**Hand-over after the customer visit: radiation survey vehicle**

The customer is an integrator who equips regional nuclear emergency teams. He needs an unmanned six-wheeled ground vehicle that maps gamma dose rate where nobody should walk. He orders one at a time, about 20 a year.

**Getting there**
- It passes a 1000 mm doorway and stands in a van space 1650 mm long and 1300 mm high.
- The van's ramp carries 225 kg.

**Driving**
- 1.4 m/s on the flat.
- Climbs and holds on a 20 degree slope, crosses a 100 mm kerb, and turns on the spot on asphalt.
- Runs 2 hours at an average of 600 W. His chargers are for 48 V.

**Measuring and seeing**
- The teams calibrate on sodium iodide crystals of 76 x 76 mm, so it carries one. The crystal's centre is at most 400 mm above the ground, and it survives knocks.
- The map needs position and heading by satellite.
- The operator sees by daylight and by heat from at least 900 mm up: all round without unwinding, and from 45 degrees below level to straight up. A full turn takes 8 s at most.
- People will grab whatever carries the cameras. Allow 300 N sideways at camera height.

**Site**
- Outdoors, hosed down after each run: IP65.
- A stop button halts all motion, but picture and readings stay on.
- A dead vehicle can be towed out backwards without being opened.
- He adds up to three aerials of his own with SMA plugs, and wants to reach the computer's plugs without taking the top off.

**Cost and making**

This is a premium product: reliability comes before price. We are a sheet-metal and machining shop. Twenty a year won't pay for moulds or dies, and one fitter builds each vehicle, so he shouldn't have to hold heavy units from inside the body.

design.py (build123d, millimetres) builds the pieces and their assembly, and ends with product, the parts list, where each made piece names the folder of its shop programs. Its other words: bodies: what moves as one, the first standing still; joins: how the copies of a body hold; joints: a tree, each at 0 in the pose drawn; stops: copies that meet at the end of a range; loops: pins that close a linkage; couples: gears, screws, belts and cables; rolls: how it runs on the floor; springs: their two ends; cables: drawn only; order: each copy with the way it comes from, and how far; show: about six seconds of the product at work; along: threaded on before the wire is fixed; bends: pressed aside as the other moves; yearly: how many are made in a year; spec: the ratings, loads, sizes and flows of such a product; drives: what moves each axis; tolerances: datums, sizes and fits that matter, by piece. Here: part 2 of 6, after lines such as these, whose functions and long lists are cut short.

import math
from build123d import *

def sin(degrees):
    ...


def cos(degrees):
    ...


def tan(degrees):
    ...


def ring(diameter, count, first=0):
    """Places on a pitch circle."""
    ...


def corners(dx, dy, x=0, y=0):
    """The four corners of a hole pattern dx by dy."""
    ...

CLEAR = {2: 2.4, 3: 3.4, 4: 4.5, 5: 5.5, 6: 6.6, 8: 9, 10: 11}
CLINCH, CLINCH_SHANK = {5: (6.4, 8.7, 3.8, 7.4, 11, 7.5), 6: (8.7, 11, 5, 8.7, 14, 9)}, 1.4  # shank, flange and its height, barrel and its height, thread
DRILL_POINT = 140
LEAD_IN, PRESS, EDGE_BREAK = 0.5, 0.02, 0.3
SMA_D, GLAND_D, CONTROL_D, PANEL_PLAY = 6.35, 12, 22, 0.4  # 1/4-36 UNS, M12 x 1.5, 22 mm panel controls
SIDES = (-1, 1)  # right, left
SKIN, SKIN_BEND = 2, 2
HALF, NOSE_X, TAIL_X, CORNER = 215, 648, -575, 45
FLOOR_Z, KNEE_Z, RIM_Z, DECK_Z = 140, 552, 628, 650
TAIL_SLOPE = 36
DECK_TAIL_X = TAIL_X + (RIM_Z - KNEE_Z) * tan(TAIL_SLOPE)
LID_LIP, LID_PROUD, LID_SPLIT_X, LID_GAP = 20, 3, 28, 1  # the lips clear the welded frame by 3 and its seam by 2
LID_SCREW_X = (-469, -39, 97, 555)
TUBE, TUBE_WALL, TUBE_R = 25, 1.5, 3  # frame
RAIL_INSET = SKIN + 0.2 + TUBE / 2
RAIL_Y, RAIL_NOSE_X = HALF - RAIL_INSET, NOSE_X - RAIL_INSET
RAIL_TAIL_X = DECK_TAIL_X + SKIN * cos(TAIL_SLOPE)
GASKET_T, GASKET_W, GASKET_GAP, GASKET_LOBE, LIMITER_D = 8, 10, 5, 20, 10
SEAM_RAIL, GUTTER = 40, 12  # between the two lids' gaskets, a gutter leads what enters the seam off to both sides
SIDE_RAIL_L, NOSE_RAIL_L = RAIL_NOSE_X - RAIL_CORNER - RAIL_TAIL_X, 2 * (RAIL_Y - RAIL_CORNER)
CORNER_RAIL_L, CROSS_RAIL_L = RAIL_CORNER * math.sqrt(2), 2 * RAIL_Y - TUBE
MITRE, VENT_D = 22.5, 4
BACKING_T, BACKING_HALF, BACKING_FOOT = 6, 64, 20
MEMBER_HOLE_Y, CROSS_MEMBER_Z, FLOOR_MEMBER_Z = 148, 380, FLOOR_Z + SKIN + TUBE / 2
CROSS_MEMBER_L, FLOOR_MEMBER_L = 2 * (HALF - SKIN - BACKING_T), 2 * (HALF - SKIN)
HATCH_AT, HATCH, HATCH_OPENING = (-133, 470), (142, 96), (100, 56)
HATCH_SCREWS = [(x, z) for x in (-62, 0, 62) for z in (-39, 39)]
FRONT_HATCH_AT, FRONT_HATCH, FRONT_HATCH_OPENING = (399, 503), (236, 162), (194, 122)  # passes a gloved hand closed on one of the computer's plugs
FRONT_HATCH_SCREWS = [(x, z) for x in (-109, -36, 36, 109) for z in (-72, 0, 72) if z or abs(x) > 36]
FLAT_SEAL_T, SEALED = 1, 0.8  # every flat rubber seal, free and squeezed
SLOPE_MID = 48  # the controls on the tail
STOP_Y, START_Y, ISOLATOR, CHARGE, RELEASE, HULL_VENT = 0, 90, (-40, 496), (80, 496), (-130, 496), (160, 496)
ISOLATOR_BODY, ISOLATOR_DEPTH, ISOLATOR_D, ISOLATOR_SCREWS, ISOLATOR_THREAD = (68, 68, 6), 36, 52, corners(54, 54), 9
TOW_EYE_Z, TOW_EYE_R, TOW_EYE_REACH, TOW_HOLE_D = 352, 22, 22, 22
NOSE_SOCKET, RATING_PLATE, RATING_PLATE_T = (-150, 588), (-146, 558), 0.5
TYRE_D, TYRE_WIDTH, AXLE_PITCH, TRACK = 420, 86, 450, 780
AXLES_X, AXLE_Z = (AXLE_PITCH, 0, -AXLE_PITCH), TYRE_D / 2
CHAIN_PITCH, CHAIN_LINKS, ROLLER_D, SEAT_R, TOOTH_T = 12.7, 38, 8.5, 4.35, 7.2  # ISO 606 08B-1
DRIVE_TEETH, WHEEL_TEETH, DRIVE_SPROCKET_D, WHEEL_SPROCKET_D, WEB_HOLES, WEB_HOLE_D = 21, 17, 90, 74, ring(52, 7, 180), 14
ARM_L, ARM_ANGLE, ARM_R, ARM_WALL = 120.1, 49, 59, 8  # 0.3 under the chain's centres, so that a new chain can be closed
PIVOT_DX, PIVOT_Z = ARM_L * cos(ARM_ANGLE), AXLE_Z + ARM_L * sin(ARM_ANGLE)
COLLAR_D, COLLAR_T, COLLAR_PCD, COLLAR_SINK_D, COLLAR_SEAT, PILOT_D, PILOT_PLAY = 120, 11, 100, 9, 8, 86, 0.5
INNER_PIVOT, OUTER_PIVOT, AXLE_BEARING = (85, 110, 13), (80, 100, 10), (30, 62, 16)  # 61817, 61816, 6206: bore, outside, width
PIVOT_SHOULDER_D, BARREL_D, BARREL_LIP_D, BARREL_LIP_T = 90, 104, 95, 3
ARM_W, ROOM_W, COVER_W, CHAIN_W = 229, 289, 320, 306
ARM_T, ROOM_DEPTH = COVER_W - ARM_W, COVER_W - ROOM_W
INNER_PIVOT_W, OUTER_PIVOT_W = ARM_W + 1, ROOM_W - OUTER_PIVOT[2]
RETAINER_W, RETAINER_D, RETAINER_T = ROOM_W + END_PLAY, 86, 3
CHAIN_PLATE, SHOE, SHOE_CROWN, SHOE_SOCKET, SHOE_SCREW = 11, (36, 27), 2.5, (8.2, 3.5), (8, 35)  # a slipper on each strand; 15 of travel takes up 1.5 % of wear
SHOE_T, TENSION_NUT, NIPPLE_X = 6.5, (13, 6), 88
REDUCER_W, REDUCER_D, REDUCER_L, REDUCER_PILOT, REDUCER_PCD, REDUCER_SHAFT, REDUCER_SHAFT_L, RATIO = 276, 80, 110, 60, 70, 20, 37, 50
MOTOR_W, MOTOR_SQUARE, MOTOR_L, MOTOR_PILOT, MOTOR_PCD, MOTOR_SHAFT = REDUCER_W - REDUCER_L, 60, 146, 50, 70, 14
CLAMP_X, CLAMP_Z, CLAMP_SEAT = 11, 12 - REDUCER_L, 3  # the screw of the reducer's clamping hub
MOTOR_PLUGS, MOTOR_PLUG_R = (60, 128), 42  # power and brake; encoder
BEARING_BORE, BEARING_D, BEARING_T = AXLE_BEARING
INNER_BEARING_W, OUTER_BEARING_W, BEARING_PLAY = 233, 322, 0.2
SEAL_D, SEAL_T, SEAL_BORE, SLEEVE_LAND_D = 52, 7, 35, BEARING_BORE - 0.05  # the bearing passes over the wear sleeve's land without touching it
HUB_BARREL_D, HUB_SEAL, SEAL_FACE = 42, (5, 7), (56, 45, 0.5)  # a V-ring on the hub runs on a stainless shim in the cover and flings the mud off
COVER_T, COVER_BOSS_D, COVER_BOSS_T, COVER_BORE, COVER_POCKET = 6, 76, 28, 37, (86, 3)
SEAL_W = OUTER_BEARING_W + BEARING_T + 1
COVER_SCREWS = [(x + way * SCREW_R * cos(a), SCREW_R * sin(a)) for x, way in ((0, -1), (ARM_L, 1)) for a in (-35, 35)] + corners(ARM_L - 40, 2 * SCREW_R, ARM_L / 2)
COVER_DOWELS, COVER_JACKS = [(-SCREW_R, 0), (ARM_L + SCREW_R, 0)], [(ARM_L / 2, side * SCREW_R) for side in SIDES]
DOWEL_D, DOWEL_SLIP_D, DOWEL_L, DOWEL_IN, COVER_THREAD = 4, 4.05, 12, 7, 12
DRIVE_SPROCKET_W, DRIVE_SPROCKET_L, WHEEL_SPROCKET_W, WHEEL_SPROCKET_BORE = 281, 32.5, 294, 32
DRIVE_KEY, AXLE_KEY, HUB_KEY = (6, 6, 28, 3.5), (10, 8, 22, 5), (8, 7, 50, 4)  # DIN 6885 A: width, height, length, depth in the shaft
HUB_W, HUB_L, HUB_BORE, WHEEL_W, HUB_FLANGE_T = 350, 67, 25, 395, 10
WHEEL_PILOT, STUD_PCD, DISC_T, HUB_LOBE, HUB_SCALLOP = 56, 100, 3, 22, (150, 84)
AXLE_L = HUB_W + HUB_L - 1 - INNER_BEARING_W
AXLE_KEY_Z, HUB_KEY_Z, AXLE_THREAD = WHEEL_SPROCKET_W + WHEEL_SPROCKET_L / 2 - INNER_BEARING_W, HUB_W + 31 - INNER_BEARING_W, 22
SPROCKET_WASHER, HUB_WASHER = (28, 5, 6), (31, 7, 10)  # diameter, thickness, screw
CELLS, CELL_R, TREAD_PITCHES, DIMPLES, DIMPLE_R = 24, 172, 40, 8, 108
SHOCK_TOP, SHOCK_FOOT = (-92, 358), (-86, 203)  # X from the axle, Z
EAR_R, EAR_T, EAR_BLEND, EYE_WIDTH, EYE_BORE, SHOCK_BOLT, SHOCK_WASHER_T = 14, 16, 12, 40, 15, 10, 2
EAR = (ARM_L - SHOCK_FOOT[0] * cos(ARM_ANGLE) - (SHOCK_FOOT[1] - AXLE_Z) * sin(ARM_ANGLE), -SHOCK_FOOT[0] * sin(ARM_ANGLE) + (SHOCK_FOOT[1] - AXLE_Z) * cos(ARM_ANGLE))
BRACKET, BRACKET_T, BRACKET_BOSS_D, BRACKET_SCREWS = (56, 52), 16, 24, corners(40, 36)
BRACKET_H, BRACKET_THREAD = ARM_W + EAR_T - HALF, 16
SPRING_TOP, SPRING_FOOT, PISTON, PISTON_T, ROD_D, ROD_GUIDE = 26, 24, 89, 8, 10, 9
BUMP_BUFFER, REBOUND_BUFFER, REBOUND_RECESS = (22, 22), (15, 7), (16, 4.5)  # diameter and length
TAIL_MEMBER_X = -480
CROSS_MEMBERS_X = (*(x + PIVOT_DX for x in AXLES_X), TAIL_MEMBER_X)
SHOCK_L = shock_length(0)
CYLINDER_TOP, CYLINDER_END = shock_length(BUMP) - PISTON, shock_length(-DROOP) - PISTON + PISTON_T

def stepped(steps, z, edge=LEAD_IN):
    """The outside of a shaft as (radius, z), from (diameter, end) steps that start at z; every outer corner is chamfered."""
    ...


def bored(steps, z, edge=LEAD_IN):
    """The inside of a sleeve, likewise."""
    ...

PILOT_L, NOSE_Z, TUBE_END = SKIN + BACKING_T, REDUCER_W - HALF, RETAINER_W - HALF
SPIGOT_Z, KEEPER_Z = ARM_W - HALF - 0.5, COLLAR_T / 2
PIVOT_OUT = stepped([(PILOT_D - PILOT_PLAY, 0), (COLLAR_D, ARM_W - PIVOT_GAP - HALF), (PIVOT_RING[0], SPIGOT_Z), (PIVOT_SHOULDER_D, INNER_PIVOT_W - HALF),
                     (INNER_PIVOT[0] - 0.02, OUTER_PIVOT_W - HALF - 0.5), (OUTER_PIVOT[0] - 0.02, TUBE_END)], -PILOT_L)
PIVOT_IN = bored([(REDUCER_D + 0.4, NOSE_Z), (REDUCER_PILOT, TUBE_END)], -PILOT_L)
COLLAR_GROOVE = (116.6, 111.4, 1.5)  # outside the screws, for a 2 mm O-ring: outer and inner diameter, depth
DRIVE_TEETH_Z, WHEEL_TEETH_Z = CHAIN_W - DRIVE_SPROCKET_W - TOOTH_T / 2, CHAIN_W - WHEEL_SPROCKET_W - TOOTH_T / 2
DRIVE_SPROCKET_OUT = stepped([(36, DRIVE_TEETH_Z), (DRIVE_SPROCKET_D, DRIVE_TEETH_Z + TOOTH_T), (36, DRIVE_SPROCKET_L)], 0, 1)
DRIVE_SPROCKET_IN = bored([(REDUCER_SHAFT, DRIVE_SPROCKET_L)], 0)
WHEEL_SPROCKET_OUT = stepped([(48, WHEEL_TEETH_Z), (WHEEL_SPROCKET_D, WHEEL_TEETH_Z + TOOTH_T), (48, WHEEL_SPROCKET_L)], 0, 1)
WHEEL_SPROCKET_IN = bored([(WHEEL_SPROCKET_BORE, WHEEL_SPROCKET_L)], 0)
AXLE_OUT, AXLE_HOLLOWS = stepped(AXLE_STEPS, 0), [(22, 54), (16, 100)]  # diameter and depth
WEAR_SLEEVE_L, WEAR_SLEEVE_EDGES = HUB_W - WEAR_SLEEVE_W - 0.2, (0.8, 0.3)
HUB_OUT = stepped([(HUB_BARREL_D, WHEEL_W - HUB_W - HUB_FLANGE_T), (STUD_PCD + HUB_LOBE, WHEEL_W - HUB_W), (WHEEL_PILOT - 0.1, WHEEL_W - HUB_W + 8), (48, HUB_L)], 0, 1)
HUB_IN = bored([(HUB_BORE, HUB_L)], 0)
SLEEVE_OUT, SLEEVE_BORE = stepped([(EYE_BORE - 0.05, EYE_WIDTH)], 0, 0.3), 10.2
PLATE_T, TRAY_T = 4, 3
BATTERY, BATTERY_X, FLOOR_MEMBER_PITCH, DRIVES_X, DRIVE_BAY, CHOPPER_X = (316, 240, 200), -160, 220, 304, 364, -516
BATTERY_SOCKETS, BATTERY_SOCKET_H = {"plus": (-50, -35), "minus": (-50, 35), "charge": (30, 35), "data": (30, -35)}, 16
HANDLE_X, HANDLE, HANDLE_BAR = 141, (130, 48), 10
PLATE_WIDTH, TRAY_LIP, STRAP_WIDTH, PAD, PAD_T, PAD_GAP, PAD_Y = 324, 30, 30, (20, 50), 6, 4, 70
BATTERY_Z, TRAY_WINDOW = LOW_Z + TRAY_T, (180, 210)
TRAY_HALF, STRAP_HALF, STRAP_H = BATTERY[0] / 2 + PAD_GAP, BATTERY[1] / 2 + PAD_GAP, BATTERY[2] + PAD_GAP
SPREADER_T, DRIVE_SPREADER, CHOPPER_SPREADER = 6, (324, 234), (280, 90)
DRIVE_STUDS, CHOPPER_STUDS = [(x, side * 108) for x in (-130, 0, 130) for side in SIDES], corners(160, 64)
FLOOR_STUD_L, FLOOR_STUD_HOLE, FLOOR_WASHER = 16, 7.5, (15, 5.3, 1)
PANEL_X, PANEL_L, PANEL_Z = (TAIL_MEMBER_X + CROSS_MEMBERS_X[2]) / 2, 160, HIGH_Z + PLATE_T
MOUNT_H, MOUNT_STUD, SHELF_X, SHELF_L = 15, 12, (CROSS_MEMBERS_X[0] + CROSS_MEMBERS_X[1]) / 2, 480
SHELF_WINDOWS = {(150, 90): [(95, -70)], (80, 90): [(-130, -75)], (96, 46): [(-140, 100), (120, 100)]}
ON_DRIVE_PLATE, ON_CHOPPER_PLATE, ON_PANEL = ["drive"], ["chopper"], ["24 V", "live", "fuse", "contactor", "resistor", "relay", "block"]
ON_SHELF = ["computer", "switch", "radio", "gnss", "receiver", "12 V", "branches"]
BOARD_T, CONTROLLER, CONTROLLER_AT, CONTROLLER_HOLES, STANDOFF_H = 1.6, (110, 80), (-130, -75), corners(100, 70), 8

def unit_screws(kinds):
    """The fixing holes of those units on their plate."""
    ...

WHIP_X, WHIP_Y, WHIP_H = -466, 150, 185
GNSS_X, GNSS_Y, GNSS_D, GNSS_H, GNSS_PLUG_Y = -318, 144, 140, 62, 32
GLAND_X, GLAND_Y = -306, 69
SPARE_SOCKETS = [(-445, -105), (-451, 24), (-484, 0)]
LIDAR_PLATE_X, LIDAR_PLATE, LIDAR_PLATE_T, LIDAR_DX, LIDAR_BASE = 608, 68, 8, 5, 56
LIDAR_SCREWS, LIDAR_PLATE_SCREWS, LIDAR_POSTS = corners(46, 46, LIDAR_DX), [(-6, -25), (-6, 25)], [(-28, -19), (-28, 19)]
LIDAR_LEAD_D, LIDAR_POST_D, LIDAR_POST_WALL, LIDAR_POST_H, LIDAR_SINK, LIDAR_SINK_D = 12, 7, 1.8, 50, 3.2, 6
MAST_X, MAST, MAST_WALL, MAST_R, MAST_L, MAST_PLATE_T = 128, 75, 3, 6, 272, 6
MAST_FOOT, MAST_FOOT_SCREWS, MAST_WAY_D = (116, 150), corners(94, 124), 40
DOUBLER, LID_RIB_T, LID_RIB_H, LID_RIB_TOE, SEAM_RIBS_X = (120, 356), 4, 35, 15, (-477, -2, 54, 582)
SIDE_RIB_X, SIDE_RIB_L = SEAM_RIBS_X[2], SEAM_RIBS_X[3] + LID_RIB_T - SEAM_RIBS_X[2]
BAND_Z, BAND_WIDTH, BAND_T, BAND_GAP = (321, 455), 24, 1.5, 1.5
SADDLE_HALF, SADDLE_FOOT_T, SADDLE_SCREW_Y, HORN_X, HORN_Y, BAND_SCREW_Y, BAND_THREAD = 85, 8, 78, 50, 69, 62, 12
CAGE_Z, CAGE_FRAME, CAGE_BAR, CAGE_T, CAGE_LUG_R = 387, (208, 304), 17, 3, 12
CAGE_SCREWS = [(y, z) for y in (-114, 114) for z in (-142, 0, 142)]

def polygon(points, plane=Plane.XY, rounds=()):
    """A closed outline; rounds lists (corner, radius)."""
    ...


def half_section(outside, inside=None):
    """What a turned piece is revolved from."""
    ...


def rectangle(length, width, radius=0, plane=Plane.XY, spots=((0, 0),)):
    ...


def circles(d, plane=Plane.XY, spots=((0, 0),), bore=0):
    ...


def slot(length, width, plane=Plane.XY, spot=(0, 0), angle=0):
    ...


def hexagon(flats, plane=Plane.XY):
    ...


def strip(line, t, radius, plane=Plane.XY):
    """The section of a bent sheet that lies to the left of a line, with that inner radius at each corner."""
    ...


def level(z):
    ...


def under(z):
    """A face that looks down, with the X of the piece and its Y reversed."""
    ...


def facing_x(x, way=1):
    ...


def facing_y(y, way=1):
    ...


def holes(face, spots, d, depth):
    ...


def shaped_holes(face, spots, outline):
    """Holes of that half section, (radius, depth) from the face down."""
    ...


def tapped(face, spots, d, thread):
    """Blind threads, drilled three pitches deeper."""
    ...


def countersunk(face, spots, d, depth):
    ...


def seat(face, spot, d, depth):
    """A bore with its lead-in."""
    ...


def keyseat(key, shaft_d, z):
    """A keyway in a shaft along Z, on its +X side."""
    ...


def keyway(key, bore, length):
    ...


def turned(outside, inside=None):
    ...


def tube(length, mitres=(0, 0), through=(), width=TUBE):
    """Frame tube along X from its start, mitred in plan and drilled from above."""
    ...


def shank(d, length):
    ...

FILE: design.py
def raceway(bore, d, t, play=0):
    """Where a ball bearing's two rings meet, as (radius, z); the row of balls is drawn as a ridge on the outer ring"""
    r, deep, half = bore / 2 + 0.16 * (d - bore) + play, 0.05 * (d - bore), t / 4 - play
    return [(r, 0.5), (r, t / 2 - half), (r - deep, t / 2 - half), (r - deep, t / 2 + half), (r, t / 2 + half), (r, t - 0.5)]


def inner_ring(bore, d, t):
    way = raceway(bore, d, t)
    return turned([(way[0][0] - 0.2, 0), *way, (way[0][0] - 0.2, t)], bored([(bore, t)], 0, t / 16))


def outer_ring(bore, d, t):
    """With its seals, which stand back from its faces."""
    way, land = raceway(bore, d, t, 0.03), d / 2 - 0.16 * (d - bore)
    return turned(stepped([(d, t)], 0, t / 16), [(land, 0), (land, way[0][1]), *way, (land, way[-1][1]), (land, t)])


# ======== Hull: 2 mm steel on a tube frame, welded, seams ground flush
def hull_plan(inset, tail_x, nose_x=None):
    """The outline from above, that far inside the skin."""
    y, x, corner = HALF - inset, NOSE_X - inset, CORNER - inset * (2 - math.sqrt(2))
    nose = [(x - corner, -y), (x, corner - y), (x, y - corner), (x - corner, y)] if nose_x is None else [(nose_x, -y), (nose_x, y)]
    return [(tail_x, -y), *nose, (tail_x, y)]


COLLAR_SCREWS, COLLAR_DOWEL = ring(COLLAR_PCD, 8, 22.5), (0, COLLAR_PCD / 2)
BRACKET_AT = (SHOCK_TOP[0] - PIVOT_DX, SHOCK_TOP[1] - PIVOT_Z)
HATCH_NUTS = [(x + u, z + v) for (x, z), screws in ((HATCH_AT, HATCH_SCREWS), (FRONT_HATCH_AT, FRONT_HATCH_SCREWS)) for u, v in screws]
BACKING_THREADS = [(BRACKET_AT[0] + u, BRACKET_AT[1] + v) for u, v in BRACKET_SCREWS]


def make_side_wall():
    """Drawn in X and height; the left one is the same"""
    top = level(SKIN)
    with BuildPart() as part:
        extrude(polygon([(TAIL_X, FLOOR_Z), (NOSE_X - CORNER, FLOOR_Z), (NOSE_X - CORNER, RIM_Z), (DECK_TAIL_X, RIM_Z), (TAIL_X, KNEE_Z)]), SKIN)
        pivots = [(x + PIVOT_DX, PIVOT_Z) for x in AXLES_X]
        holes(top, pivots, PILOT_D + 1, SKIN)
        holes(top, [(x + u, z + v) for x, z in pivots for u, v in [*COLLAR_SCREWS, COLLAR_DOWEL]], 6.5, SKIN)
        holes(top, [(x + u, z + v) for x, z in pivots for u, v in BACKING_THREADS], 7.5, SKIN)
        extrude(rectangle(*HATCH_OPENING, 6, spots=[HATCH_AT]), SKIN, mode=Mode.SUBTRACT)
        extrude(rectangle(*FRONT_HATCH_OPENING, 6, spots=[FRONT_HATCH_AT]), SKIN, mode=Mode.SUBTRACT)
        holes(top, HATCH_NUTS, CLINCH[5][0], SKIN)
    return part.part


SADDLE_SCREWS = [(side * SADDLE_SCREW_Y, z) for z in BAND_Z for side in SIDES]
NOSE_NUTS = [(y, CAGE_Z + z) for y, z in CAGE_SCREWS] + SADDLE_SCREWS


def make_nose_plate():
    wing = CORNER - SKIN / 2
    line = [(-wing, CORNER - HALF - wing), (0, CORNER - HALF), (0, HALF - CORNER), (-wing, HALF - CORNER + wing)]
    with BuildPart() as part:
        extrude(strip(line, SKIN, SKIN_BEND, level(FLOOR_Z)), RIM_Z - FLOOR_Z)
        holes(facing_x(0), NOSE_NUTS, CLINCH[6][0], SKIN)
        holes(facing_x(0), [NOSE_SOCKET], GLAND_D + PANEL_PLAY, SKIN)
    return part.part


SLOPE = Plane((SLOPE_MID * sin(TAIL_SLOPE), 0, KNEE_Z + SLOPE_MID * cos(TAIL_SLOPE)), (0, 1, 0), (-cos(TAIL_SLOPE), 0, sin(TAIL_SLOPE)))


def make_tail_plate():
    """With the holes of stop button, start button, isolator, charge and brake release sockets and vent"""
    with BuildPart() as part:
        extrude(strip([(DECK_TAIL_X - TAIL_X, RIM_Z), (0, KNEE_Z), (0, FLOOR_Z)], SKIN, SKIN_BEND, Plane.XZ), HALF - SKIN, both=True)
        holes(SLOPE, [(STOP_Y, 0), (START_Y, 0)], CONTROL_D + PANEL_PLAY, SKIN)
        holes(facing_x(SKIN), [CHARGE, RELEASE], CONTROL_D + PANEL_PLAY, SKIN)
        holes(facing_x(SKIN), [ISOLATOR], ISOLATOR_D + 2 * PANEL_PLAY, SKIN)
        holes(facing_x(SKIN), [(ISOLATOR[0] + y, ISOLATOR[1] + z) for y, z in ISOLATOR_SCREWS], CLEAR[5], SKIN)
        holes(facing_x(SKIN), [HULL_VENT], GLAND_D + PANEL_PLAY, SKIN)
    return part.part


def make_tow_eye():
    """For towing and lashing; it stands on the tail in line with a backing plate"""
    with BuildPart() as part:
        extrude(rectangle(TOW_EYE_REACH, 2 * TOW_EYE_R, spots=[(-TOW_EYE_REACH / 2, 0)]), BACKING_T)
        extrude(circles(2 * TOW_EYE_R, spots=[(-TOW_EYE_REACH, 0)]), BACKING_T)
        holes(level(BACKING_T), [(-TOW_EYE_REACH, 0)], TOW_HOLE_D, BACKING_T)
    return part.part


def make_floor():
    plan = hull_plan(SKIN, TAIL_X + SKIN)
    with BuildPart() as part:
        extrude(polygon(plan, rounds=[(p, 2 * SKIN_BEND) for p in plan[2:4]]), SKIN)
    return part.part


def make_backing_plate():
    """Carries pivot and shock bracket and takes a cross member; its solid leg leads the wheel's tipping moment to the floor"""
    foot, top, tail = FLOOR_Z + SKIN - PIVOT_Z, CROSS_MEMBER_Z - PIVOT_Z + 19, TAIL_X + SKIN - AXLES_X[2] - PIVOT_DX
    outline = [(-BACKING_FOOT / 2, foot), (BACKING_FOOT / 2, foot), (BACKING_HALF, -25), (BACKING_HALF, 25), (20, top), (tail, top), (tail, 28), (-BACKING_HALF, -25)]
    window = [(-62, 4), (-58, 40), (-28, 82), (-80, 82), (-92, 58), (-134, 58), (-134, 32)]
    with BuildPart() as part:
        extrude(polygon(outline, rounds=[(p, 8) for p in outline[2:]]), BACKING_T)
        extrude(polygon(window, rounds=[(p, 6) for p in window]), BACKING_T, mode=Mode.SUBTRACT)
        holes(level(BACKING_T), [(0, 0)], PILOT_D, BACKING_T)
        holes(level(BACKING_T), COLLAR_SCREWS, 5, BACKING_T)
        holes(level(BACKING_T), [COLLAR_DOWEL], CLEAR[4], BACKING_T)
        holes(level(BACKING_T), BACKING_THREADS, 6, BACKING_T)
    return part.part


SIDE_RAIL_HOLES = [x - RAIL_TAIL_X for x in LID_SCREW_X]
CROSS_MEMBER_HOLES = [CROSS_MEMBER_L / 2 + side * MEMBER_HOLE_Y for side in SIDES]
FLOOR_MEMBER_HOLES = [FLOOR_MEMBER_L / 2 + side * MEMBER_HOLE_Y for side in SIDES]


def make_side_rail():
    return tube(SIDE_RAIL_L, (0, -MITRE), SIDE_RAIL_HOLES)


def make_rail_cap():
    """Shuts a side rail's open end against the rain"""
    size = TUBE - 2 * TUBE_WALL - 0.3
    with BuildPart() as part:
        extrude(rectangle(size, size, TUBE_R - TUBE_WALL), SKIN)
    return part.part


def make_corner_rail():
    return tube(CORNER_RAIL_L, (MITRE, -MITRE))


def make_nose_rail():
    return tube(NOSE_RAIL_L, (MITRE, -MITRE))


def vented_rail(width):
    """Its vent for welding is underneath, inside the hull."""
    with BuildPart() as part:
        add(tube(CROSS_RAIL_L, width=width))
        holes(under(-TUBE / 2), [(CROSS_RAIL_L / 2, 0)], VENT_D, TUBE_WALL)
    return part.part


def make_cross_rail():
    return vented_rail(TUBE)


def make_seam_rail():
    return vented_rail(SEAM_RAIL)


def make_cross_member():
    return tube(CROSS_MEMBER_L, through=CROSS_MEMBER_HOLES)


def make_floor_member():
    return tube(FLOOR_MEMBER_L, through=FLOOR_MEMBER_HOLES)


LID_SCREWS = [(x, side * RAIL_Y) for x in LID_SCREW_X for side in SIDES]
LID_BEND = SKIN + SKIN_BEND


def lid_lips(plan, edges):
    """A lip folded down from each of those edges of a lid's flat top; the corners stay open"""
    for k in edges:
        a, b = Vector(plan[k]), Vector(plan[(k + 1) % len(plan)])
        way = (b - a).normalized()
        across = Plane(b, (way.Y, -way.X, 0), -way)
        extrude(strip([(LID_BEND, -LID_LIP), (LID_BEND, 0), (-1, 0)], SKIN, SKIN_BEND, across), (b - a).length)


def make_front_lid():
    plan = hull_plan(LID_BEND - LID_PROUD, LID_SPLIT_X + LID_GAP / 2)
    with BuildPart() as part:
        extrude(polygon(plan), -SKIN)
        lid_lips(plan, range(5))
        holes(Plane.XY, LID_SCREWS[4:], CLEAR[5] + 1, SKIN)
        holes(Plane.XY, [(MAST_X + x, y) for x, y in MAST_FOOT_SCREWS], 7, SKIN)
        holes(Plane.XY, [(MAST_X, 0)], MAST_WAY_D, SKIN)
        holes(Plane.XY, [(LIDAR_PLATE_X + x, y) for x, y in LIDAR_PLATE_SCREWS], CLEAR[4], SKIN)
        holes(Plane.XY, [(LIDAR_PLATE_X, 0)], LIDAR_LEAD_D, SKIN)
    return part.part


SMA_SOCKETS = [(WHIP_X, side * WHIP_Y) for side in SIDES] + SPARE_SOCKETS


def make_rear_lid():
    plan = hull_plan(LID_BEND - LID_PROUD, RAIL_TAIL_X - SKIN - LID_PROUD + LID_BEND, LID_SPLIT_X - LID_GAP / 2)
    with BuildPart() as part:
        extrude(polygon(plan), -SKIN)
        lid_lips(plan, (0, 2, 3))
        holes(Plane.XY, LID_SCREWS[:4], CLEAR[5] + 1, SKIN)
        holes(Plane.XY, SMA_SOCKETS, 6.6, SKIN)
        holes(Plane.XY, [(GNSS_X, side * GNSS_Y) for side in SIDES], CLEAR[8], SKIN)
        holes(Plane.XY, [(GLAND_X, side * GLAND_Y) for side in SIDES], GLAND_D + PANEL_PLAY, SKIN)
    return part.part


def make_mast_doubler():
    """Spans the lid from rib to rib"""
    with BuildPart() as part:
        extrude(rectangle(*DOUBLER, 4), BACKING_T)
        holes(level(BACKING_T), [(0, 0)], MAST_WAY_D, BACKING_T)
        holes(level(BACKING_T), MAST_FOOT_SCREWS, CLEAR[6], BACKING_T)
    return part.part


def lid_rib(length, start, end):
    """Hangs from Y = 0; full depth from start to end, and tapered beyond."""
    edge = [(length, -LID_RIB_TOE), (end, -LID_RIB_H), (start, -LID_RIB_H), (0, -LID_RIB_TOE)]
    with BuildPart() as part:
        extrude(polygon([(0, 0), (length, 0), *edge], rounds=[(p, 4) for p in edge]), LID_RIB_T)
    return part.part


def make_side_rib():
    """Takes the mast's tipping load to the lid screws"""
    return lid_rib(SIDE_RIB_L, 20, 2 * DOUBLER[0])


def make_seam_rib():
    """One across each end of each lid keeps that edge down on the gasket"""
    return lid_rib(DOUBLER[1], 80, DOUBLER[1] - 80)


def lid_gasket(tail_x, nose_x, screws):
    """One lid's loop of soft closed-cell EPDM, 50 kPa at a third; limiters in its lobes hold the squeeze to 3"""
    with BuildPart() as part:
        for inset, mode in ((-GASKET_W / 2, Mode.ADD), (GASKET_W / 2, Mode.SUBTRACT)):
            extrude(polygon(hull_plan(RAIL_INSET + inset, tail_x + inset, nose_x and nose_x - inset)), GASKET_T, mode=mode)
        extrude(circles(GASKET_LOBE, spots=screws), GASKET_T)
        holes(level(GASKET_T), screws, LIMITER_D, GASKET_T)
    return part.part


def make_front_lid_gasket():
    return lid_gasket(LID_SPLIT_X + (GUTTER + GASKET_W) / 2, None, LID_SCREWS[4:])


def make_rear_lid_gasket():
    return lid_gasket(RAIL_TAIL_X + TUBE / 2, LID_SPLIT_X - (GUTTER + GASKET_W) / 2, LID_SCREWS[:4])


def hatch_plate(size, screws):
    with BuildPart() as part:
        extrude(rectangle(*size, 4), SKIN)
        holes(level(SKIN), screws, CLEAR[5], SKIN)
    return part.part


def hatch_seal(size, opening, screws):
    with BuildPart() as part:
        extrude(rectangle(*size, 4), FLAT_SEAL_T)
        extrude(rectangle(*opening, 6), FLAT_SEAL_T, mode=Mode.SUBTRACT)
        holes(level(FLAT_SEAL_T), screws, CLEAR[5], FLAT_SEAL_T)
    return part.part


def make_hatch():
    return hatch_plate(HATCH, HATCH_SCREWS)


def make_front_hatch():
    return hatch_plate(FRONT_HATCH, FRONT_HATCH_SCREWS)


def make_hatch_gasket():
    return hatch_seal(HATCH, HATCH_OPENING, HATCH_SCREWS)


def make_front_hatch_gasket():
    return hatch_seal(FRONT_HATCH, FRONT_HATCH_OPENING, FRONT_HATCH_SCREWS)


def make_rating_plate():
    with BuildPart() as part:
        extrude(rectangle(42, 30, 2), RATING_PLATE_T)
    return part.part


# ======== Drive module: Z points outward; on the arm, X runs from pivot to axle
REDUCER_SCREWS, MOTOR_SCREWS = ring(REDUCER_PCD, 4, 45), ring(MOTOR_PCD, 4, 45)
TUBE_DOWEL = (-COLLAR_PCD / 2, 0)


def make_pivot_tube():
    """Its collar shows beside the arm and is screwed on from outside. The reducer sits inside it, where a set screw keeps it while the retainer is off."""
    with BuildPart() as part:
        revolve(half_section(PIVOT_OUT, PIVOT_IN), Axis.Z)
        extrude(circles(COLLAR_GROOVE[0], bore=COLLAR_GROOVE[1]), COLLAR_GROOVE[2], mode=Mode.SUBTRACT)
        holes(level(SPIGOT_Z), COLLAR_SCREWS, CLEAR[5], SPIGOT_Z)
        holes(level(SPIGOT_Z), COLLAR_SCREWS, COLLAR_SINK_D, SPIGOT_Z - COLLAR_SEAT)
        holes(under(0), [TUBE_DOWEL], DOWEL_D, DOWEL_IN + 1)
        holes(facing_x(COLLAR_D / 2), [(0, KEEPER_Z)], 5, COLLAR_D / 4)
        holes(level(TUBE_END), REDUCER_SCREWS, CLEAR[6], TUBE_END - NOSE_Z)
    return part.part


def make_retainer():
    with BuildPart() as part:
        extrude(circles(RETAINER_D, bore=50), RETAINER_T)
        holes(level(RETAINER_T), REDUCER_SCREWS, CLEAR[6], RETAINER_T)
    return part.part


def arm_plan(r, z=0):
    return slot(ARM_L + 2 * r, 2 * r, level(z), (ARM_L / 2, 0))


def ear_plan():
    """The arm's outline with the ear for the shock, blended in."""
    reach, angle = math.hypot(EAR[0] - ARM_L, EAR[1]), math.degrees(math.atan2(EAR[1], EAR[0] - ARM_L))
    with BuildSketch() as sketch:
        add(arm_plan(ARM_R))
        with Locations(((ARM_L + EAR[0]) / 2, EAR[1] / 2)):
            SlotCenterToCenter(reach, 2 * EAR_R, rotation=angle)
        fillet([v for v in sketch.vertices() if v.X > ARM_L + 1 and abs(math.hypot(v.X - ARM_L, v.Y) - ARM_R) < 0.01], EAR_BLEND)
    return sketch.sketch


WELL_DEPTH = COVER_W - INNER_BEARING_W - BEARING_T
INNER_SEAT_L, BARREL_L, PIVOT_PRESS = INNER_PIVOT_W + INNER_PIVOT[2] - ARM_W, OUTER_PIVOT_W - BARREL_LIP_T - ARM_W, 2 * PRESS
BARREL_WALL, WELL_BLEND, BEARING_RELIEF = 4, 11, (52, 0.8)


def well_plan():
    """The chain case is deeper beside the barrel."""
    with BuildSketch() as sketch:
        add(arm_plan(ARM_R - ARM_WALL))
        Circle(BARREL_D / 2 + BARREL_WALL, mode=Mode.SUBTRACT)
        fillet(sketch.vertices().group_by(Axis.X)[0], WELL_BLEND)
    return sketch.sketch


def flank(side, x=ARM_L / 2):
    """The arm's outer face over a strand of the chain."""
    return Plane((x, side * ARM_R, CHAIN_W - ARM_W), (1, 0, 0), (0, side, 0))


def make_left_arm():
    """A chain case, packed with grease."""
    top = level(ARM_T)
    with BuildPart() as part:
        extrude(arm_plan(ARM_R), ARM_T)
        extrude(ear_plan(), EAR_T)
        extrude(arm_plan(ARM_R - ARM_WALL, ARM_T), -ROOM_DEPTH, mode=Mode.SUBTRACT)
        holes(top, [(0, 0)], BARREL_LIP_D, ARM_T)
        seat(level(ARM_T - ROOM_DEPTH), (0, 0), OUTER_PIVOT[1] - PIVOT_PRESS, OUTER_PIVOT[2])
        seat(under(0), (0, 0), INNER_PIVOT[1] - PIVOT_PRESS, INNER_SEAT_L)
        holes(under(0), [(0, 0)], BARREL_D, BARREL_L)
        extrude(top * well_plan(), -WELL_DEPTH, mode=Mode.SUBTRACT)
        seat(level(ARM_T - WELL_DEPTH), (ARM_L, 0), BEARING_D, BEARING_T + BEARING_PLAY)
        holes(top, [(ARM_L, 0)], BEARING_RELIEF[0], WELL_DEPTH + BEARING_T + BEARING_PLAY + BEARING_RELIEF[1])
        tapped(top, COVER_SCREWS, 4, COVER_THREAD)
        holes(top, COVER_DOWELS, DOWEL_D, DOWEL_IN + 1)
        holes(level(EAR_T), [EAR], SHOCK_BOLT, EAR_T)
        for side in SIDES:
            holes(flank(side), [(0, 0)], SHOE_SCREW[0], ARM_WALL)
        holes(flank(1, NIPPLE_X), [(0, 0)], 6, ARM_WALL)
    return part.part


def make_right_arm():
    with BuildPart() as part:
        add(make_left_arm())
        mirror(about=Plane.XZ, mode=Mode.REPLACE)
    return part.part


COVER_SEATS = [(BEARING_D, OUTER_BEARING_W + BEARING_T - COVER_W), (SEAL_D, SEAL_W + SEAL_T - COVER_W), (COVER_BORE, COVER_BOSS_T)]


def make_arm_cover():
    """Slides over the outer bearing and carries the seal; dowelled, bedded on flange sealant, and jacked off with two of its screws"""
    with BuildPart() as part:
        extrude(arm_plan(ARM_R), COVER_T)
        extrude(circles(COVER_BOSS_D, spots=[(ARM_L, 0)]), COVER_BOSS_T)
        start = 0
        for d, end in COVER_SEATS:
            seat(under(start), (ARM_L, 0), d, end - start)
            start = end
        holes(level(COVER_BOSS_T), [(ARM_L, 0)], SEAL_FACE[0] + 0.2, SEAL_FACE[2])
        holes(under(0), [(0, 0)], *COVER_POCKET)
        holes(level(COVER_T), COVER_SCREWS, CLEAR[4], COVER_T)
        holes(level(COVER_T), COVER_DOWELS, DOWEL_SLIP_D, COVER_T)
        holes(level(COVER_T), COVER_JACKS, 4, COVER_T)
    return part.part


def make_chain_shoe():
    """Its back is on Z = 0. The screw's tip stands in its socket, and the cover keeps it from turning"""
    half = SHOE[0] / 2
    with BuildPart() as part:
        with BuildSketch(Plane.XZ):
            with BuildLine():
                Polyline((-half, SHOE_CROWN - SHOE_T), (-half, 0), (half, 0), (half, SHOE_CROWN - SHOE_T))
                ThreePointArc((half, SHOE_CROWN - SHOE_T), (0, -SHOE_T), (-half, SHOE_CROWN - SHOE_T))
            make_face()
        extrude(amount=SHOE[1] / 2, both=True)
        holes(Plane.XY, [(0, 0)], *SHOE_SOCKET)
    return part.part


def make_grease_nipple():
    """DIN 71412 A, M6"""
    with BuildPart() as part:
        revolve(half_section([*shank(6, 5.5), (3, 0), (3, 3), (2.2, 5), (2.2, 6.5), (3.25, 8), (2, 10.5)]), Axis.Z)
        extrude(hexagon(7), 3)
        holes(level(10.5), [(0, 0)], 2, 16)
    return part.part


def pitch_radius(teeth):
    return CHAIN_PITCH / 2 / sin(180 / teeth)


def tooth_gaps(teeth, z=0):
    """The roller seats and flanks of a sprocket, with a gap on +X."""
    flank, reach, r = 27, 5.5, pitch_radius(teeth)
    x, y = r - SEAT_R * sin(flank), SEAT_R * cos(flank)
    with BuildSketch(level(z)) as sketch:
        with BuildLine():
            ThreePointArc((x, y), (r - SEAT_R, 0), (x, -y))
            Polyline((x, -y), (x + reach * cos(flank), -y - reach * sin(flank)), (x + reach * cos(flank), y + reach * sin(flank)), (x, y))
        make_face()
    return Sketch([sketch.sketch.face().rotate(Axis.Z, 360 * k / teeth) for k in range(teeth)])


def sprocket(outside, inside, teeth, teeth_z, key, bore):
    with BuildPart() as part:
        revolve(half_section(outside, inside), Axis.Z)
        extrude(tooth_gaps(teeth, teeth_z), TOOTH_T, dir=(0, 0, 1), mode=Mode.SUBTRACT)
        keyway(key, bore, outside[-1][1])
    return part.part


def make_drive_sprocket():
    with BuildPart() as part:
        add(sprocket(DRIVE_SPROCKET_OUT, DRIVE_SPROCKET_IN, DRIVE_TEETH, DRIVE_TEETH_Z, DRIVE_KEY, REDUCER_SHAFT))
        holes(level(DRIVE_TEETH_Z + TOOTH_T), WEB_HOLES, WEB_HOLE_D, TOOTH_T)
    return part.part


def make_wheel_sprocket():
    return sprocket(WHEEL_SPROCKET_OUT, WHEEL_SPROCKET_IN, WHEEL_TEETH, WHEEL_TEETH_Z, AXLE_KEY, WHEEL_SPROCKET_BORE)


def make_axle():
    """Drilled hollow between its bearings"""
    with BuildPart() as part:
        revolve(half_section(AXLE_OUT), Axis.Z)
        keyseat(AXLE_KEY, WHEEL_SPROCKET_BORE, AXLE_KEY_Z)
        keyseat(HUB_KEY, HUB_BORE, HUB_KEY_Z)
        tapped(level(AXLE_L), [(0, 0)], 10, AXLE_THREAD)
        for d, depth in AXLE_HOLLOWS:
            shaped_holes(under(0), [(0, 0)], [(d / 2 + 1, 0), (d / 2, 1), (d / 2, depth), (0.01, depth + d / 2 / tan(DRILL_POINT / 2))])
    return part.part


def make_wear_sleeve():
    """Hardened stainless, plunge-ground for the shaft seal's lips; retaining compound holds and seals it on the axle"""
    return turned(stepped([(SEAL_BORE, WEAR_SLEEVE_L)], 0, WEAR_SLEEVE_EDGES[0]), bored([(BEARING_BORE, WEAR_SLEEVE_L)], 0, WEAR_SLEEVE_EDGES[1]))


STUDS = ring(STUD_PCD, 4)


def make_hub():
    """For wheels with four studs on a 100 circle."""
    with BuildPart() as part:
        revolve(half_section(HUB_OUT, HUB_IN), Axis.Z)
        keyway(HUB_KEY, HUB_BORE, HUB_L)
        holes(level(WHEEL_W - HUB_W), ring(HUB_SCALLOP[0], 4, 45), HUB_SCALLOP[1], HUB_FLANGE_T)
        holes(level(WHEEL_W - HUB_W), STUDS, 10, HUB_FLANGE_T)
    return part.part


def end_washer(d, t, screw):
    with BuildPart() as part:
        revolve(half_section(stepped([(d, t)], 0)), Axis.Z)
        countersunk(level(t), [(0, 0)], screw, t)
    return part.part


def make_sprocket_washer():
    return end_washer(*SPROCKET_WASHER)


def make_hub_washer():
    return end_washer(*HUB_WASHER)


def make_shock_bracket():
    with BuildPart() as part:
        extrude(rectangle(*BRACKET, 4), BRACKET_T)
        extrude(circles(BRACKET_BOSS_D), BRACKET_H)
        holes(level(BRACKET_T), BRACKET_SCREWS, CLEAR[6], BRACKET_T)
        tapped(level(BRACKET_H), [(0, 0)], SHOCK_BOLT, BRACKET_THREAD)
    return part.part

def make_chain():
    """08B-1, closed by a connecting link."""
    wheel, drive = (ring(2 * pitch_radius(teeth), teeth)[: teeth // 4 + 1] for teeth in (WHEEL_TEETH, DRIVE_TEETH))
    wheel, drive = [(ARM_L + x, y) for x, y in wheel], [(-x, y) for x, y in drive[::-1]]
    (x0, y0), (x1, y1), links = wheel[-1], drive[0], CHAIN_LINKS // 2 + 2 - len(wheel) - len(drive)
    half = wheel + [(x0 + (x1 - x0) * k / links, y0 + (y1 - y0) * k / links) for k in range(1, links)] + drive
    pins = half + [(x, -y) for x, y in half[-2:0:-1]]
    with BuildPart() as part:
        extrude(circles(4.45, spots=pins), 8.5, both=True)
        extrude(circles(ROLLER_D, spots=pins), 3.9, both=True)
        for first, z in ((0, 3.9), (1, 5.5)):
            with BuildSketch(level(z), level(-z - 1.5)) as plates:
                for a, b in zip(pins[first::2], (pins + pins[:1])[first + 1 :: 2]):
                    with Locations(((a[0] + b[0]) / 2, (a[1] + b[1]) / 2)):
                        SlotCenterToCenter(CHAIN_PITCH, CHAIN_PLATE, rotation=math.degrees(math.atan2(b[1] - a[1], b[0] - a[0])))
            extrude(amount=1.5)
    return part.part


def make_shaft_seal():
    """Its rubber case is 0.3 larger than its seat, and its lips 0.3 smaller than the wear sleeve."""
    lip = (SEAL_BORE - 0.3) / 2
    return turned(stepped([(SEAL_D + 0.3, SEAL_T)], 0), [(23, 0), (23, 4), (20, 4), (20, 1), (lip, 1), (lip, SEAL_T)])


def motor_square(z):
    with BuildSketch(level(z)) as sketch:
        Rectangle(MOTOR_SQUARE, MOTOR_SQUARE)
        Circle(REDUCER_D / 2, mode=Mode.INTERSECT)
    return sketch.sketch


def make_reducer_case():
    with BuildPart() as part:
        revolve(half_section([(REDUCER_D / 2 - 1, -78), (REDUCER_D / 2, -77), (REDUCER_D / 2, -0.5), (REDUCER_D / 2 - 0.5, 0), (REDUCER_PILOT / 2 - 0.01, 0), (REDUCER_PILOT / 2 - 0.01, 3)]), Axis.Z)
        extrude(motor_square(-78), 78 - REDUCER_L)
        shaped_holes(under(-REDUCER_L), [(0, 0)], [(MOTOR_PILOT / 2, 0), (MOTOR_PILOT / 2, 4), (18, 4), (18, 34), (10, 34), (10, 60), (15, 60), (15, REDUCER_L + 3)])
        holes(Plane.XY, REDUCER_SCREWS, 6, 15)
        holes(under(-REDUCER_L), MOTOR_SCREWS, 5, 13)
        holes(facing_y(MOTOR_SQUARE / 2), [(-CLAMP_X, CLAMP_Z)], 8, MOTOR_SQUARE / 2)
    return part.part


def make_reducer_output():
    shoulder = DRIVE_SPROCKET_W - REDUCER_W
    with BuildPart() as part:
        revolve(half_section(stepped([(29.94, shoulder), (REDUCER_SHAFT - 0.02, REDUCER_SHAFT_L)], -50)), Axis.Z)
        keyseat(DRIVE_KEY, REDUCER_SHAFT, shoulder + DRIVE_SPROCKET_L / 2)
        holes(level(REDUCER_SHAFT_L), [(0, 0)], 6, 18)
        holes(under(-50), [(0, 0)], 13, 10)
    return part.part


def make_reducer_input():
    """The sun shaft, with the hub that clamps the motor's shaft."""
    with BuildPart() as part:
        revolve(half_section(stepped([(32, -76), (19.94, -50.2), (12.8, -40.2)], 6 - REDUCER_L)), Axis.Z)
        holes(under(6 - REDUCER_L), [(0, 0)], MOTOR_SHAFT, 26)
        extrude(rectangle(20, 1, 0, level(6 - REDUCER_L), [(10, 0)]), 26, mode=Mode.SUBTRACT)
        shaped_holes(facing_y(CLAMP_SEAT + 12), [(-CLAMP_X, CLAMP_Z)], [(3.75, 0), (3.75, 12), (2.25, 12), (2.25, 12 + CLAMP_SEAT), (2, 12 + CLAMP_SEAT), (2, 30)])
    return part.part


def make_motor_case():
    """Flange, stator, brake housing and encoder cap, with both sockets on +X."""
    with BuildPart() as part:
        extrude(circles(MOTOR_PILOT - 0.02), 3)
        extrude(motor_square(0), -7)
        for start, end, across in ((7, 84, MOTOR_SQUARE), (84, 86, 56), (86, 116, MOTOR_SQUARE), (116, MOTOR_L, 56)):
            with BuildSketch(level(-start)) as barrel:
                Rectangle(across, across)
                Rectangle(MOTOR_SQUARE, MOTOR_SQUARE, rotation=45, mode=Mode.INTERSECT)
            extrude(amount=start - end)
        extrude(rectangle(16, 22, 3, facing_x(20), [(0, -z) for z in MOTOR_PLUGS]), MOTOR_PLUG_R - 20)
        holes(Plane.XY, MOTOR_SCREWS, CLEAR[5], 7)
        shaped_holes(level(3), [(0, 0)], [(7.5, 0), (7.5, 19), (16, 19), (16, 81), (7.5, 81), (7.5, 135)])
    return part.part


def make_motor_rotor():
    return turned(stepped([(14.94, -77.5), (31, -16.5), (14.94, 3), (MOTOR_SHAFT, 30)], -130, 0.3))


RIM_BED = [(149, 38), (144, 36), (140, 28), (137, 17), (130, 11), (129, 0)]  # where the tyre lies, from the middle of the wheel


def make_rim():
    """Pressed steel: a rolled band and a dished disc with ribs, dimples and a valve hole. Z = 0 is the face on the hub."""
    middle = TRACK / 2 - WHEEL_W
    bed = [(r, middle + z) for r, z in RIM_BED] + [(r, middle - z) for r, z in RIM_BED[-2::-1]]
    bore = [(149, 41), (142, 38.5), (138, 29), (135, 18.5), (128, 12.5), (127, 0)]
    bore = [(r, middle + z) for r, z in bore] + [(r, middle - z) for r, z in bore[-2::-1]]
    face = [(WHEEL_PILOT / 2, DISC_T), (66, DISC_T), (76, 18), (92, 18), (121, 9), (128, -3)]
    with BuildPart() as part:
        revolve(polygon(bed + bore[::-1], Plane.XZ, [(bore[k], 5) for k in (1, 3, 4, 6, 7, 9)]), Axis.Z)
        revolve(strip(face[::-1], DISC_T, 4, Plane.XZ), Axis.Z)
        for k in range(4):
            across = Plane((0, 0, 0), (-sin(45 + 90 * k), cos(45 + 90 * k), 0), (cos(45 + 90 * k), sin(45 + 90 * k), 0))
            with BuildSketch(across.offset(35)):
                Polygon((-5, 1), (5, 1), (2, 6), (-2, 6), align=None)
            with BuildSketch(across.offset(66)):
                Polygon((-15, 1), (15, 1), (7, 12), (-7, 12), align=None)
            with BuildSketch(across.offset(73)):
                Polygon((-9, 10.5), (9, 10.5), (7, 13), (-7, 13), align=None)
            loft(ruled=True)
        dimples = ring(2 * DIMPLE_R, DIMPLES, 22.5)
        add([Pos(*spot) * Solid.make_cone(16, 19.5, 9, level(1.5)) for spot in dimples])
        shaped_holes(level(20), dimples, [(21, 0), (17, 12), (14, 15.5)])
        holes(level(20), ring(2 * DIMPLE_R - 8, 1, 45), 22, 25)
        holes(level(20), ring(2 * DIMPLE_R, 1, -112.5), 12, 25)
        holes(level(DISC_T), STUDS, CLEAR[10], DISC_T)
    return part.part


def all_round(sector, count):
    """A wheel from one of its sectors, which starts on the XZ plane."""
    cuts = [Plane.XZ, Plane.XZ.rotated((0, 0, 360 / count))]
    skin = [face for face in sector.faces() if not (face.geom_type == GeomType.PLANE and any(cut.contains(face.center(), 1e-4) for cut in cuts))]
    return Part([Solid(Shell([face.rotate(Axis.Z, 360 * k / count) for k in range(count) for face in skin]))])


def make_tyre():
    """Airless, with a ring of cells and two rings of small passages, and five rows of tread blocks."""
    r, side, depth, sectors = TYRE_D / 2, TYRE_WIDTH / 2, 4, 8
    bed = [(x, z) for x, z in RIM_BED] + [(x, -z) for x, z in RIM_BED[-2::-1]]
    carcass = [(153, side), (r - 18, side), (r - 8 - depth, side - 6), (r - 2.6 - depth, 22), (r - depth, 0)]
    crown = [(r - 22, side - 1), (r - 13, side - 1), (r - 8, side - 6), (r - 3, 23), (r, 7)]
    long = math.pi * r / TREAD_PITCHES - 1.2
    rows = [(0.25, [(-long, -4.5), (0, -8), (long, -4.5), (long, 4.5), (0, 8), (-long, 4.5)])]
    rows += [(0.75, [(x, way * (17 + z)) for x, z in [(-long, -6), (0, -9.5), (long, -6), (long, 5.5), (0, 9), (-long, 5.5)]]) for way in SIDES]
    rows += [(0.25, [(x, way * z) for x, z in [(-long, 28.5), (0, 25), (long, 28.5), (long - 1.5, 44), (1.5 - long, 44)]]) for way in SIDES]
    with BuildPart(mode=Mode.PRIVATE) as tread:
        for shift, outline in rows:
            block = Solid.extrude(polygon(outline, facing_x(r - 20)).face(), (25, 0, 0))
            add([block.rotate(Axis.Z, 360 * (k + shift) / TREAD_PITCHES) for k in range(-1, TREAD_PITCHES // sectors + 1)], clean=False)
        revolve(polygon([*[(x, -z) for x, z in crown], *crown[::-1]], Plane.XZ), Axis.Z, 360 / sectors, mode=Mode.INTERSECT, clean=False)
    with BuildPart() as sector:
        revolve(polygon([*bed, *[(x, -z) for x, z in carcass[:-1]], *carcass[::-1]], Plane.XZ), Axis.Z, 360 / sectors)
        with BuildSketch(level(-side)):
            with PolarLocations(CELL_R, CELLS // sectors, 180 / CELLS, 360 / sectors):
                SlotOverall(27, 23)
            for radius, d in ((CELL_R + 12, 8), (CELL_R - 11, 6)):
                with Locations(*ring(2 * radius, CELLS)[: CELLS // sectors + 1]):
                    Circle(d / 2)
        extrude(amount=TYRE_WIDTH, mode=Mode.SUBTRACT, clean=False)
        add(tread.part, clean=False)
    return all_round(sector.part, sectors)


def shock_eye():
    extrude(circles(24, Plane.XZ), 8, both=True)
    extrude(circles(20, Plane.XZ), EYE_WIDTH / 2 - 0.2, both=True)
    extrude(circles(EYE_BORE, Plane.XZ), EYE_WIDTH, both=True, mode=Mode.SUBTRACT)


def make_shock_body():
    """From the upper eye along Z. A buffer cushions each end of the stroke; the cylinder's ends are the last limit."""
    end = CYLINDER_END + ROD_GUIDE
    with BuildPart() as part:
        revolve(half_section([(7, 7), (7, 13), (12, 17), (12, 20), (19, 20), (19, SPRING_TOP), (12, SPRING_TOP), (12, end)]), Axis.Z)
        shock_eye()
        holes(level(CYLINDER_END), [(0, 0)], 18, CYLINDER_END - CYLINDER_TOP)
        holes(under(CYLINDER_END), [(0, 0)], *REBOUND_RECESS)
        holes(level(end), [(0, 0)], ROD_D, ROD_GUIDE)
    return part.part


def make_shock_rod():
    r = ROD_D / 2 - 0.03
    with BuildPart() as part:
        revolve(half_section([(7, 7), (7, 15), (12, 19), (19, 19), (19, SPRING_FOOT), (r, SPRING_FOOT), (r, PISTON - PISTON_T), (8.97, PISTON - PISTON_T), (8.97, PISTON)]), Axis.Z)
        shock_eye()
    return part.part


def buffer(d, length, bore):
    """A tapered rubber ring round the shock's rod."""
    return turned([(d / 2, 0), (d / 2, length / 2), (0.42 * d, length)], [(bore / 2, 0), (bore / 2, length)])


def make_shock_spring():
    """Wire 3.6, seven working coils, 119 long when free: 7.5 N/mm, 104 N at ride height and 16 N at full droop."""
    wire, height = 3.6, SHOCK_L - SPRING_TOP - SPRING_FOOT
    with BuildPart() as part:
        with BuildLine() as coil:
            Helix((height - wire) / 7, height - wire, 16, center=(0, 0, wire / 2))
        with BuildSketch(Plane(coil.line @ 0, z_dir=coil.line % 0)):
            Circle(wire / 2)
        sweep(is_frenet=True)
    return part.part


def make_eye_sleeve():
    """The bolt clamps it to ear or bracket, and the shock's eye turns on it"""
    return turned(SLEEVE_OUT, [(SLEEVE_BORE / 2, 0), (SLEEVE_BORE / 2, EYE_WIDTH)])


PLATE_SCREWS = corners(FLOOR_MEMBER_PITCH, 2 * MEMBER_HOLE_Y)
PANEL_SCREWS = corners(CROSS_MEMBERS_X[2] - TAIL_MEMBER_X, 2 * MEMBER_HOLE_Y)
SHELF_SCREWS = corners(AXLE_PITCH, 2 * MEMBER_HOLE_Y)
CONTROLLER_POSTS = [(CONTROLLER_AT[0] + x, CONTROLLER_AT[1] + y) for x, y in CONTROLLER_HOLES]


def make_battery_tray():
    x = TRAY_HALF + TRAY_T
    with BuildPart() as part:
        extrude(strip([(-x, TRAY_LIP), (-x, 0), (x, 0), (x, TRAY_LIP)], TRAY_T, TRAY_T + 1, Plane.XZ), PLATE_WIDTH / 2, both=True)
        holes(level(TRAY_T), PLATE_SCREWS, CLEAR[5] + 1, TRAY_T)
        extrude(rectangle(*TRAY_WINDOW, 15), TRAY_T, mode=Mode.SUBTRACT)
    return part.part


def make_battery_strap():
    y, foot = STRAP_HALF, PLATE_WIDTH / 2
    line = [(-foot, 0), (-y, 0), (-y, STRAP_H), (y, STRAP_H), (y, 0), (foot, 0)]
    with BuildPart() as part:
        extrude(strip(line, TRAY_T, TRAY_T + 1, Plane.YZ), STRAP_WIDTH / 2, both=True)
        holes(level(TRAY_T), [(0, side * MEMBER_HOLE_Y) for side in SIDES], CLEAR[5] + 1, TRAY_T)
    return part.part


def make_battery_pad():
    with BuildPart() as part:
        extrude(rectangle(*PAD, 2), PAD_T)
    return part.part


def make_battery():
    with BuildPart() as part:
        extrude(rectangle(*BATTERY[:2], 8), BATTERY[2])
        fillet(part.edges().filter_by(Axis.Z, reverse=True), 4)
        extrude(rectangle(40, 110, 4, level(BATTERY[2]), [(-50, 0)]), 4)
        extrude(circles(16, level(BATTERY[2]), list(BATTERY_SOCKETS.values())), BATTERY_SOCKET_H)
        y, low, high = HANDLE[0] / 2, BATTERY[2], BATTERY[2] + HANDLE[1]
        for way in SIDES:
            extrude(strip([(y, low), (y, high), (-y, high), (-y, low)], HANDLE_BAR, 6, facing_x(way * HANDLE_X)), HANDLE_BAR, both=True)
    return part.part


def mounting_plate(size, t, screws, hole, kinds):
    with BuildPart() as part:
        extrude(rectangle(*size, 8), t)
        holes(level(t), screws, hole, t)
        holes(level(t), unit_screws(kinds), 4, t)
    return part.part


def make_drive_plate():
    return mounting_plate(DRIVE_SPREADER, SPREADER_T, DRIVE_STUDS, FLOOR_STUD_HOLE, ON_DRIVE_PLATE)


def make_chopper_plate():
    return mounting_plate(CHOPPER_SPREADER, SPREADER_T, CHOPPER_STUDS, FLOOR_STUD_HOLE, ON_CHOPPER_PLATE)


def make_power_panel():
    return mounting_plate((PANEL_L, PLATE_WIDTH), PLATE_T, PANEL_SCREWS, CLEAR[5] + 1, ON_PANEL)


def make_shelf():
    with BuildPart() as part:
        add(mounting_plate((SHELF_L, PLATE_WIDTH), PLATE_T, SHELF_SCREWS, CLEAR[5] + 1, ON_SHELF))
        holes(level(PLATE_T), CONTROLLER_POSTS, 3, PLATE_T)
        for size, spots in SHELF_WINDOWS.items():
            extrude(rectangle(*size, 12, spots=spots), PLATE_T, mode=Mode.SUBTRACT)
    return part.part


def make_rubber_mount():
    with BuildPart() as part:
        revolve(half_section([*shank(5, MOUNT_STUD), (2.5, 0), (8, 0), (8, 2), (7, MOUNT_H / 2), (8, MOUNT_H - 2), (8, MOUNT_H)]), Axis.Z)
        holes(level(MOUNT_H), [(0, 0)], 5, 8)
    return part.part


# The sockets on top of each unit
SOCKETS = {
    "drive": {"supply": (-12, 18), "bus in": (-30, -12), "bus out": (30, -12), "motor -1": (-25, -68), "motor 1": (-25, 68), "encoder -1": (25, -38), "encoder 1": (25, 38),
              "release in": (-36, 8), "release out": (36, 8)},
    "chopper": {"bus": (45, 0), "thermostat": (-80, 0)},
    "24 V": {"in": (10, 14), "out": (44, -14)},
    "12 V": {"in": (-40, 14), "out": (-40, -14)},
    "live": {"plus": (33, -12), "minus": (-13, -12), "relay": (11, -12), "24 V": (11, 12), "12 V": (33, 12)},
    "branches": {"in": (24, -12), "computer": (-24, -12), "switch": (24, 12), "radio": (-24, 12), "cameras": (0, 12)},
    "fuse": {"in": (32, 0), "out": (-32, 0)},
    "contactor": {"in": (-14, -14), "out": (-14, 14), "coil": (14, 14), "live": (14, -14)},
    "resistor": {"in": (9, 0), "out": (-9, 0)},
    "relay": {"in": (-9, 7), "out": (9, -7), "coil": (-9, -7)},
    "block": {"chopper": (-33, -9), "sense": (-11, -9), "precharge": (11, -9), "plus": (55, -9), "drive 0": (-11, 9), "drive 1": (-33, 9), "drive 2": (-55, 9), "return": (11, 9), "minus": (55, 9)},
    "computer": {"supply": (-70, 25), "net": (70, 50), "can": (-70, -20), "gnss": (-70, 50), "lidar": (70, -20)},
    "switch": {"computer": (40, -22), "radio": (-40, 0), "thermal": (-14, -22), "zoom": (12, -22), "probe": (40, 22), "supply": (-40, 22)},
    "radio": {"net": (40, 0), "supply": (0, 22), "aerial": (-40, -22)},
    "gnss": {"port": (22, -18), "aerial -1": (-22, -18), "aerial 1": (-22, 18)},
    "receiver": {"port": (10, 0), "aerial": (-10, 0)},
}
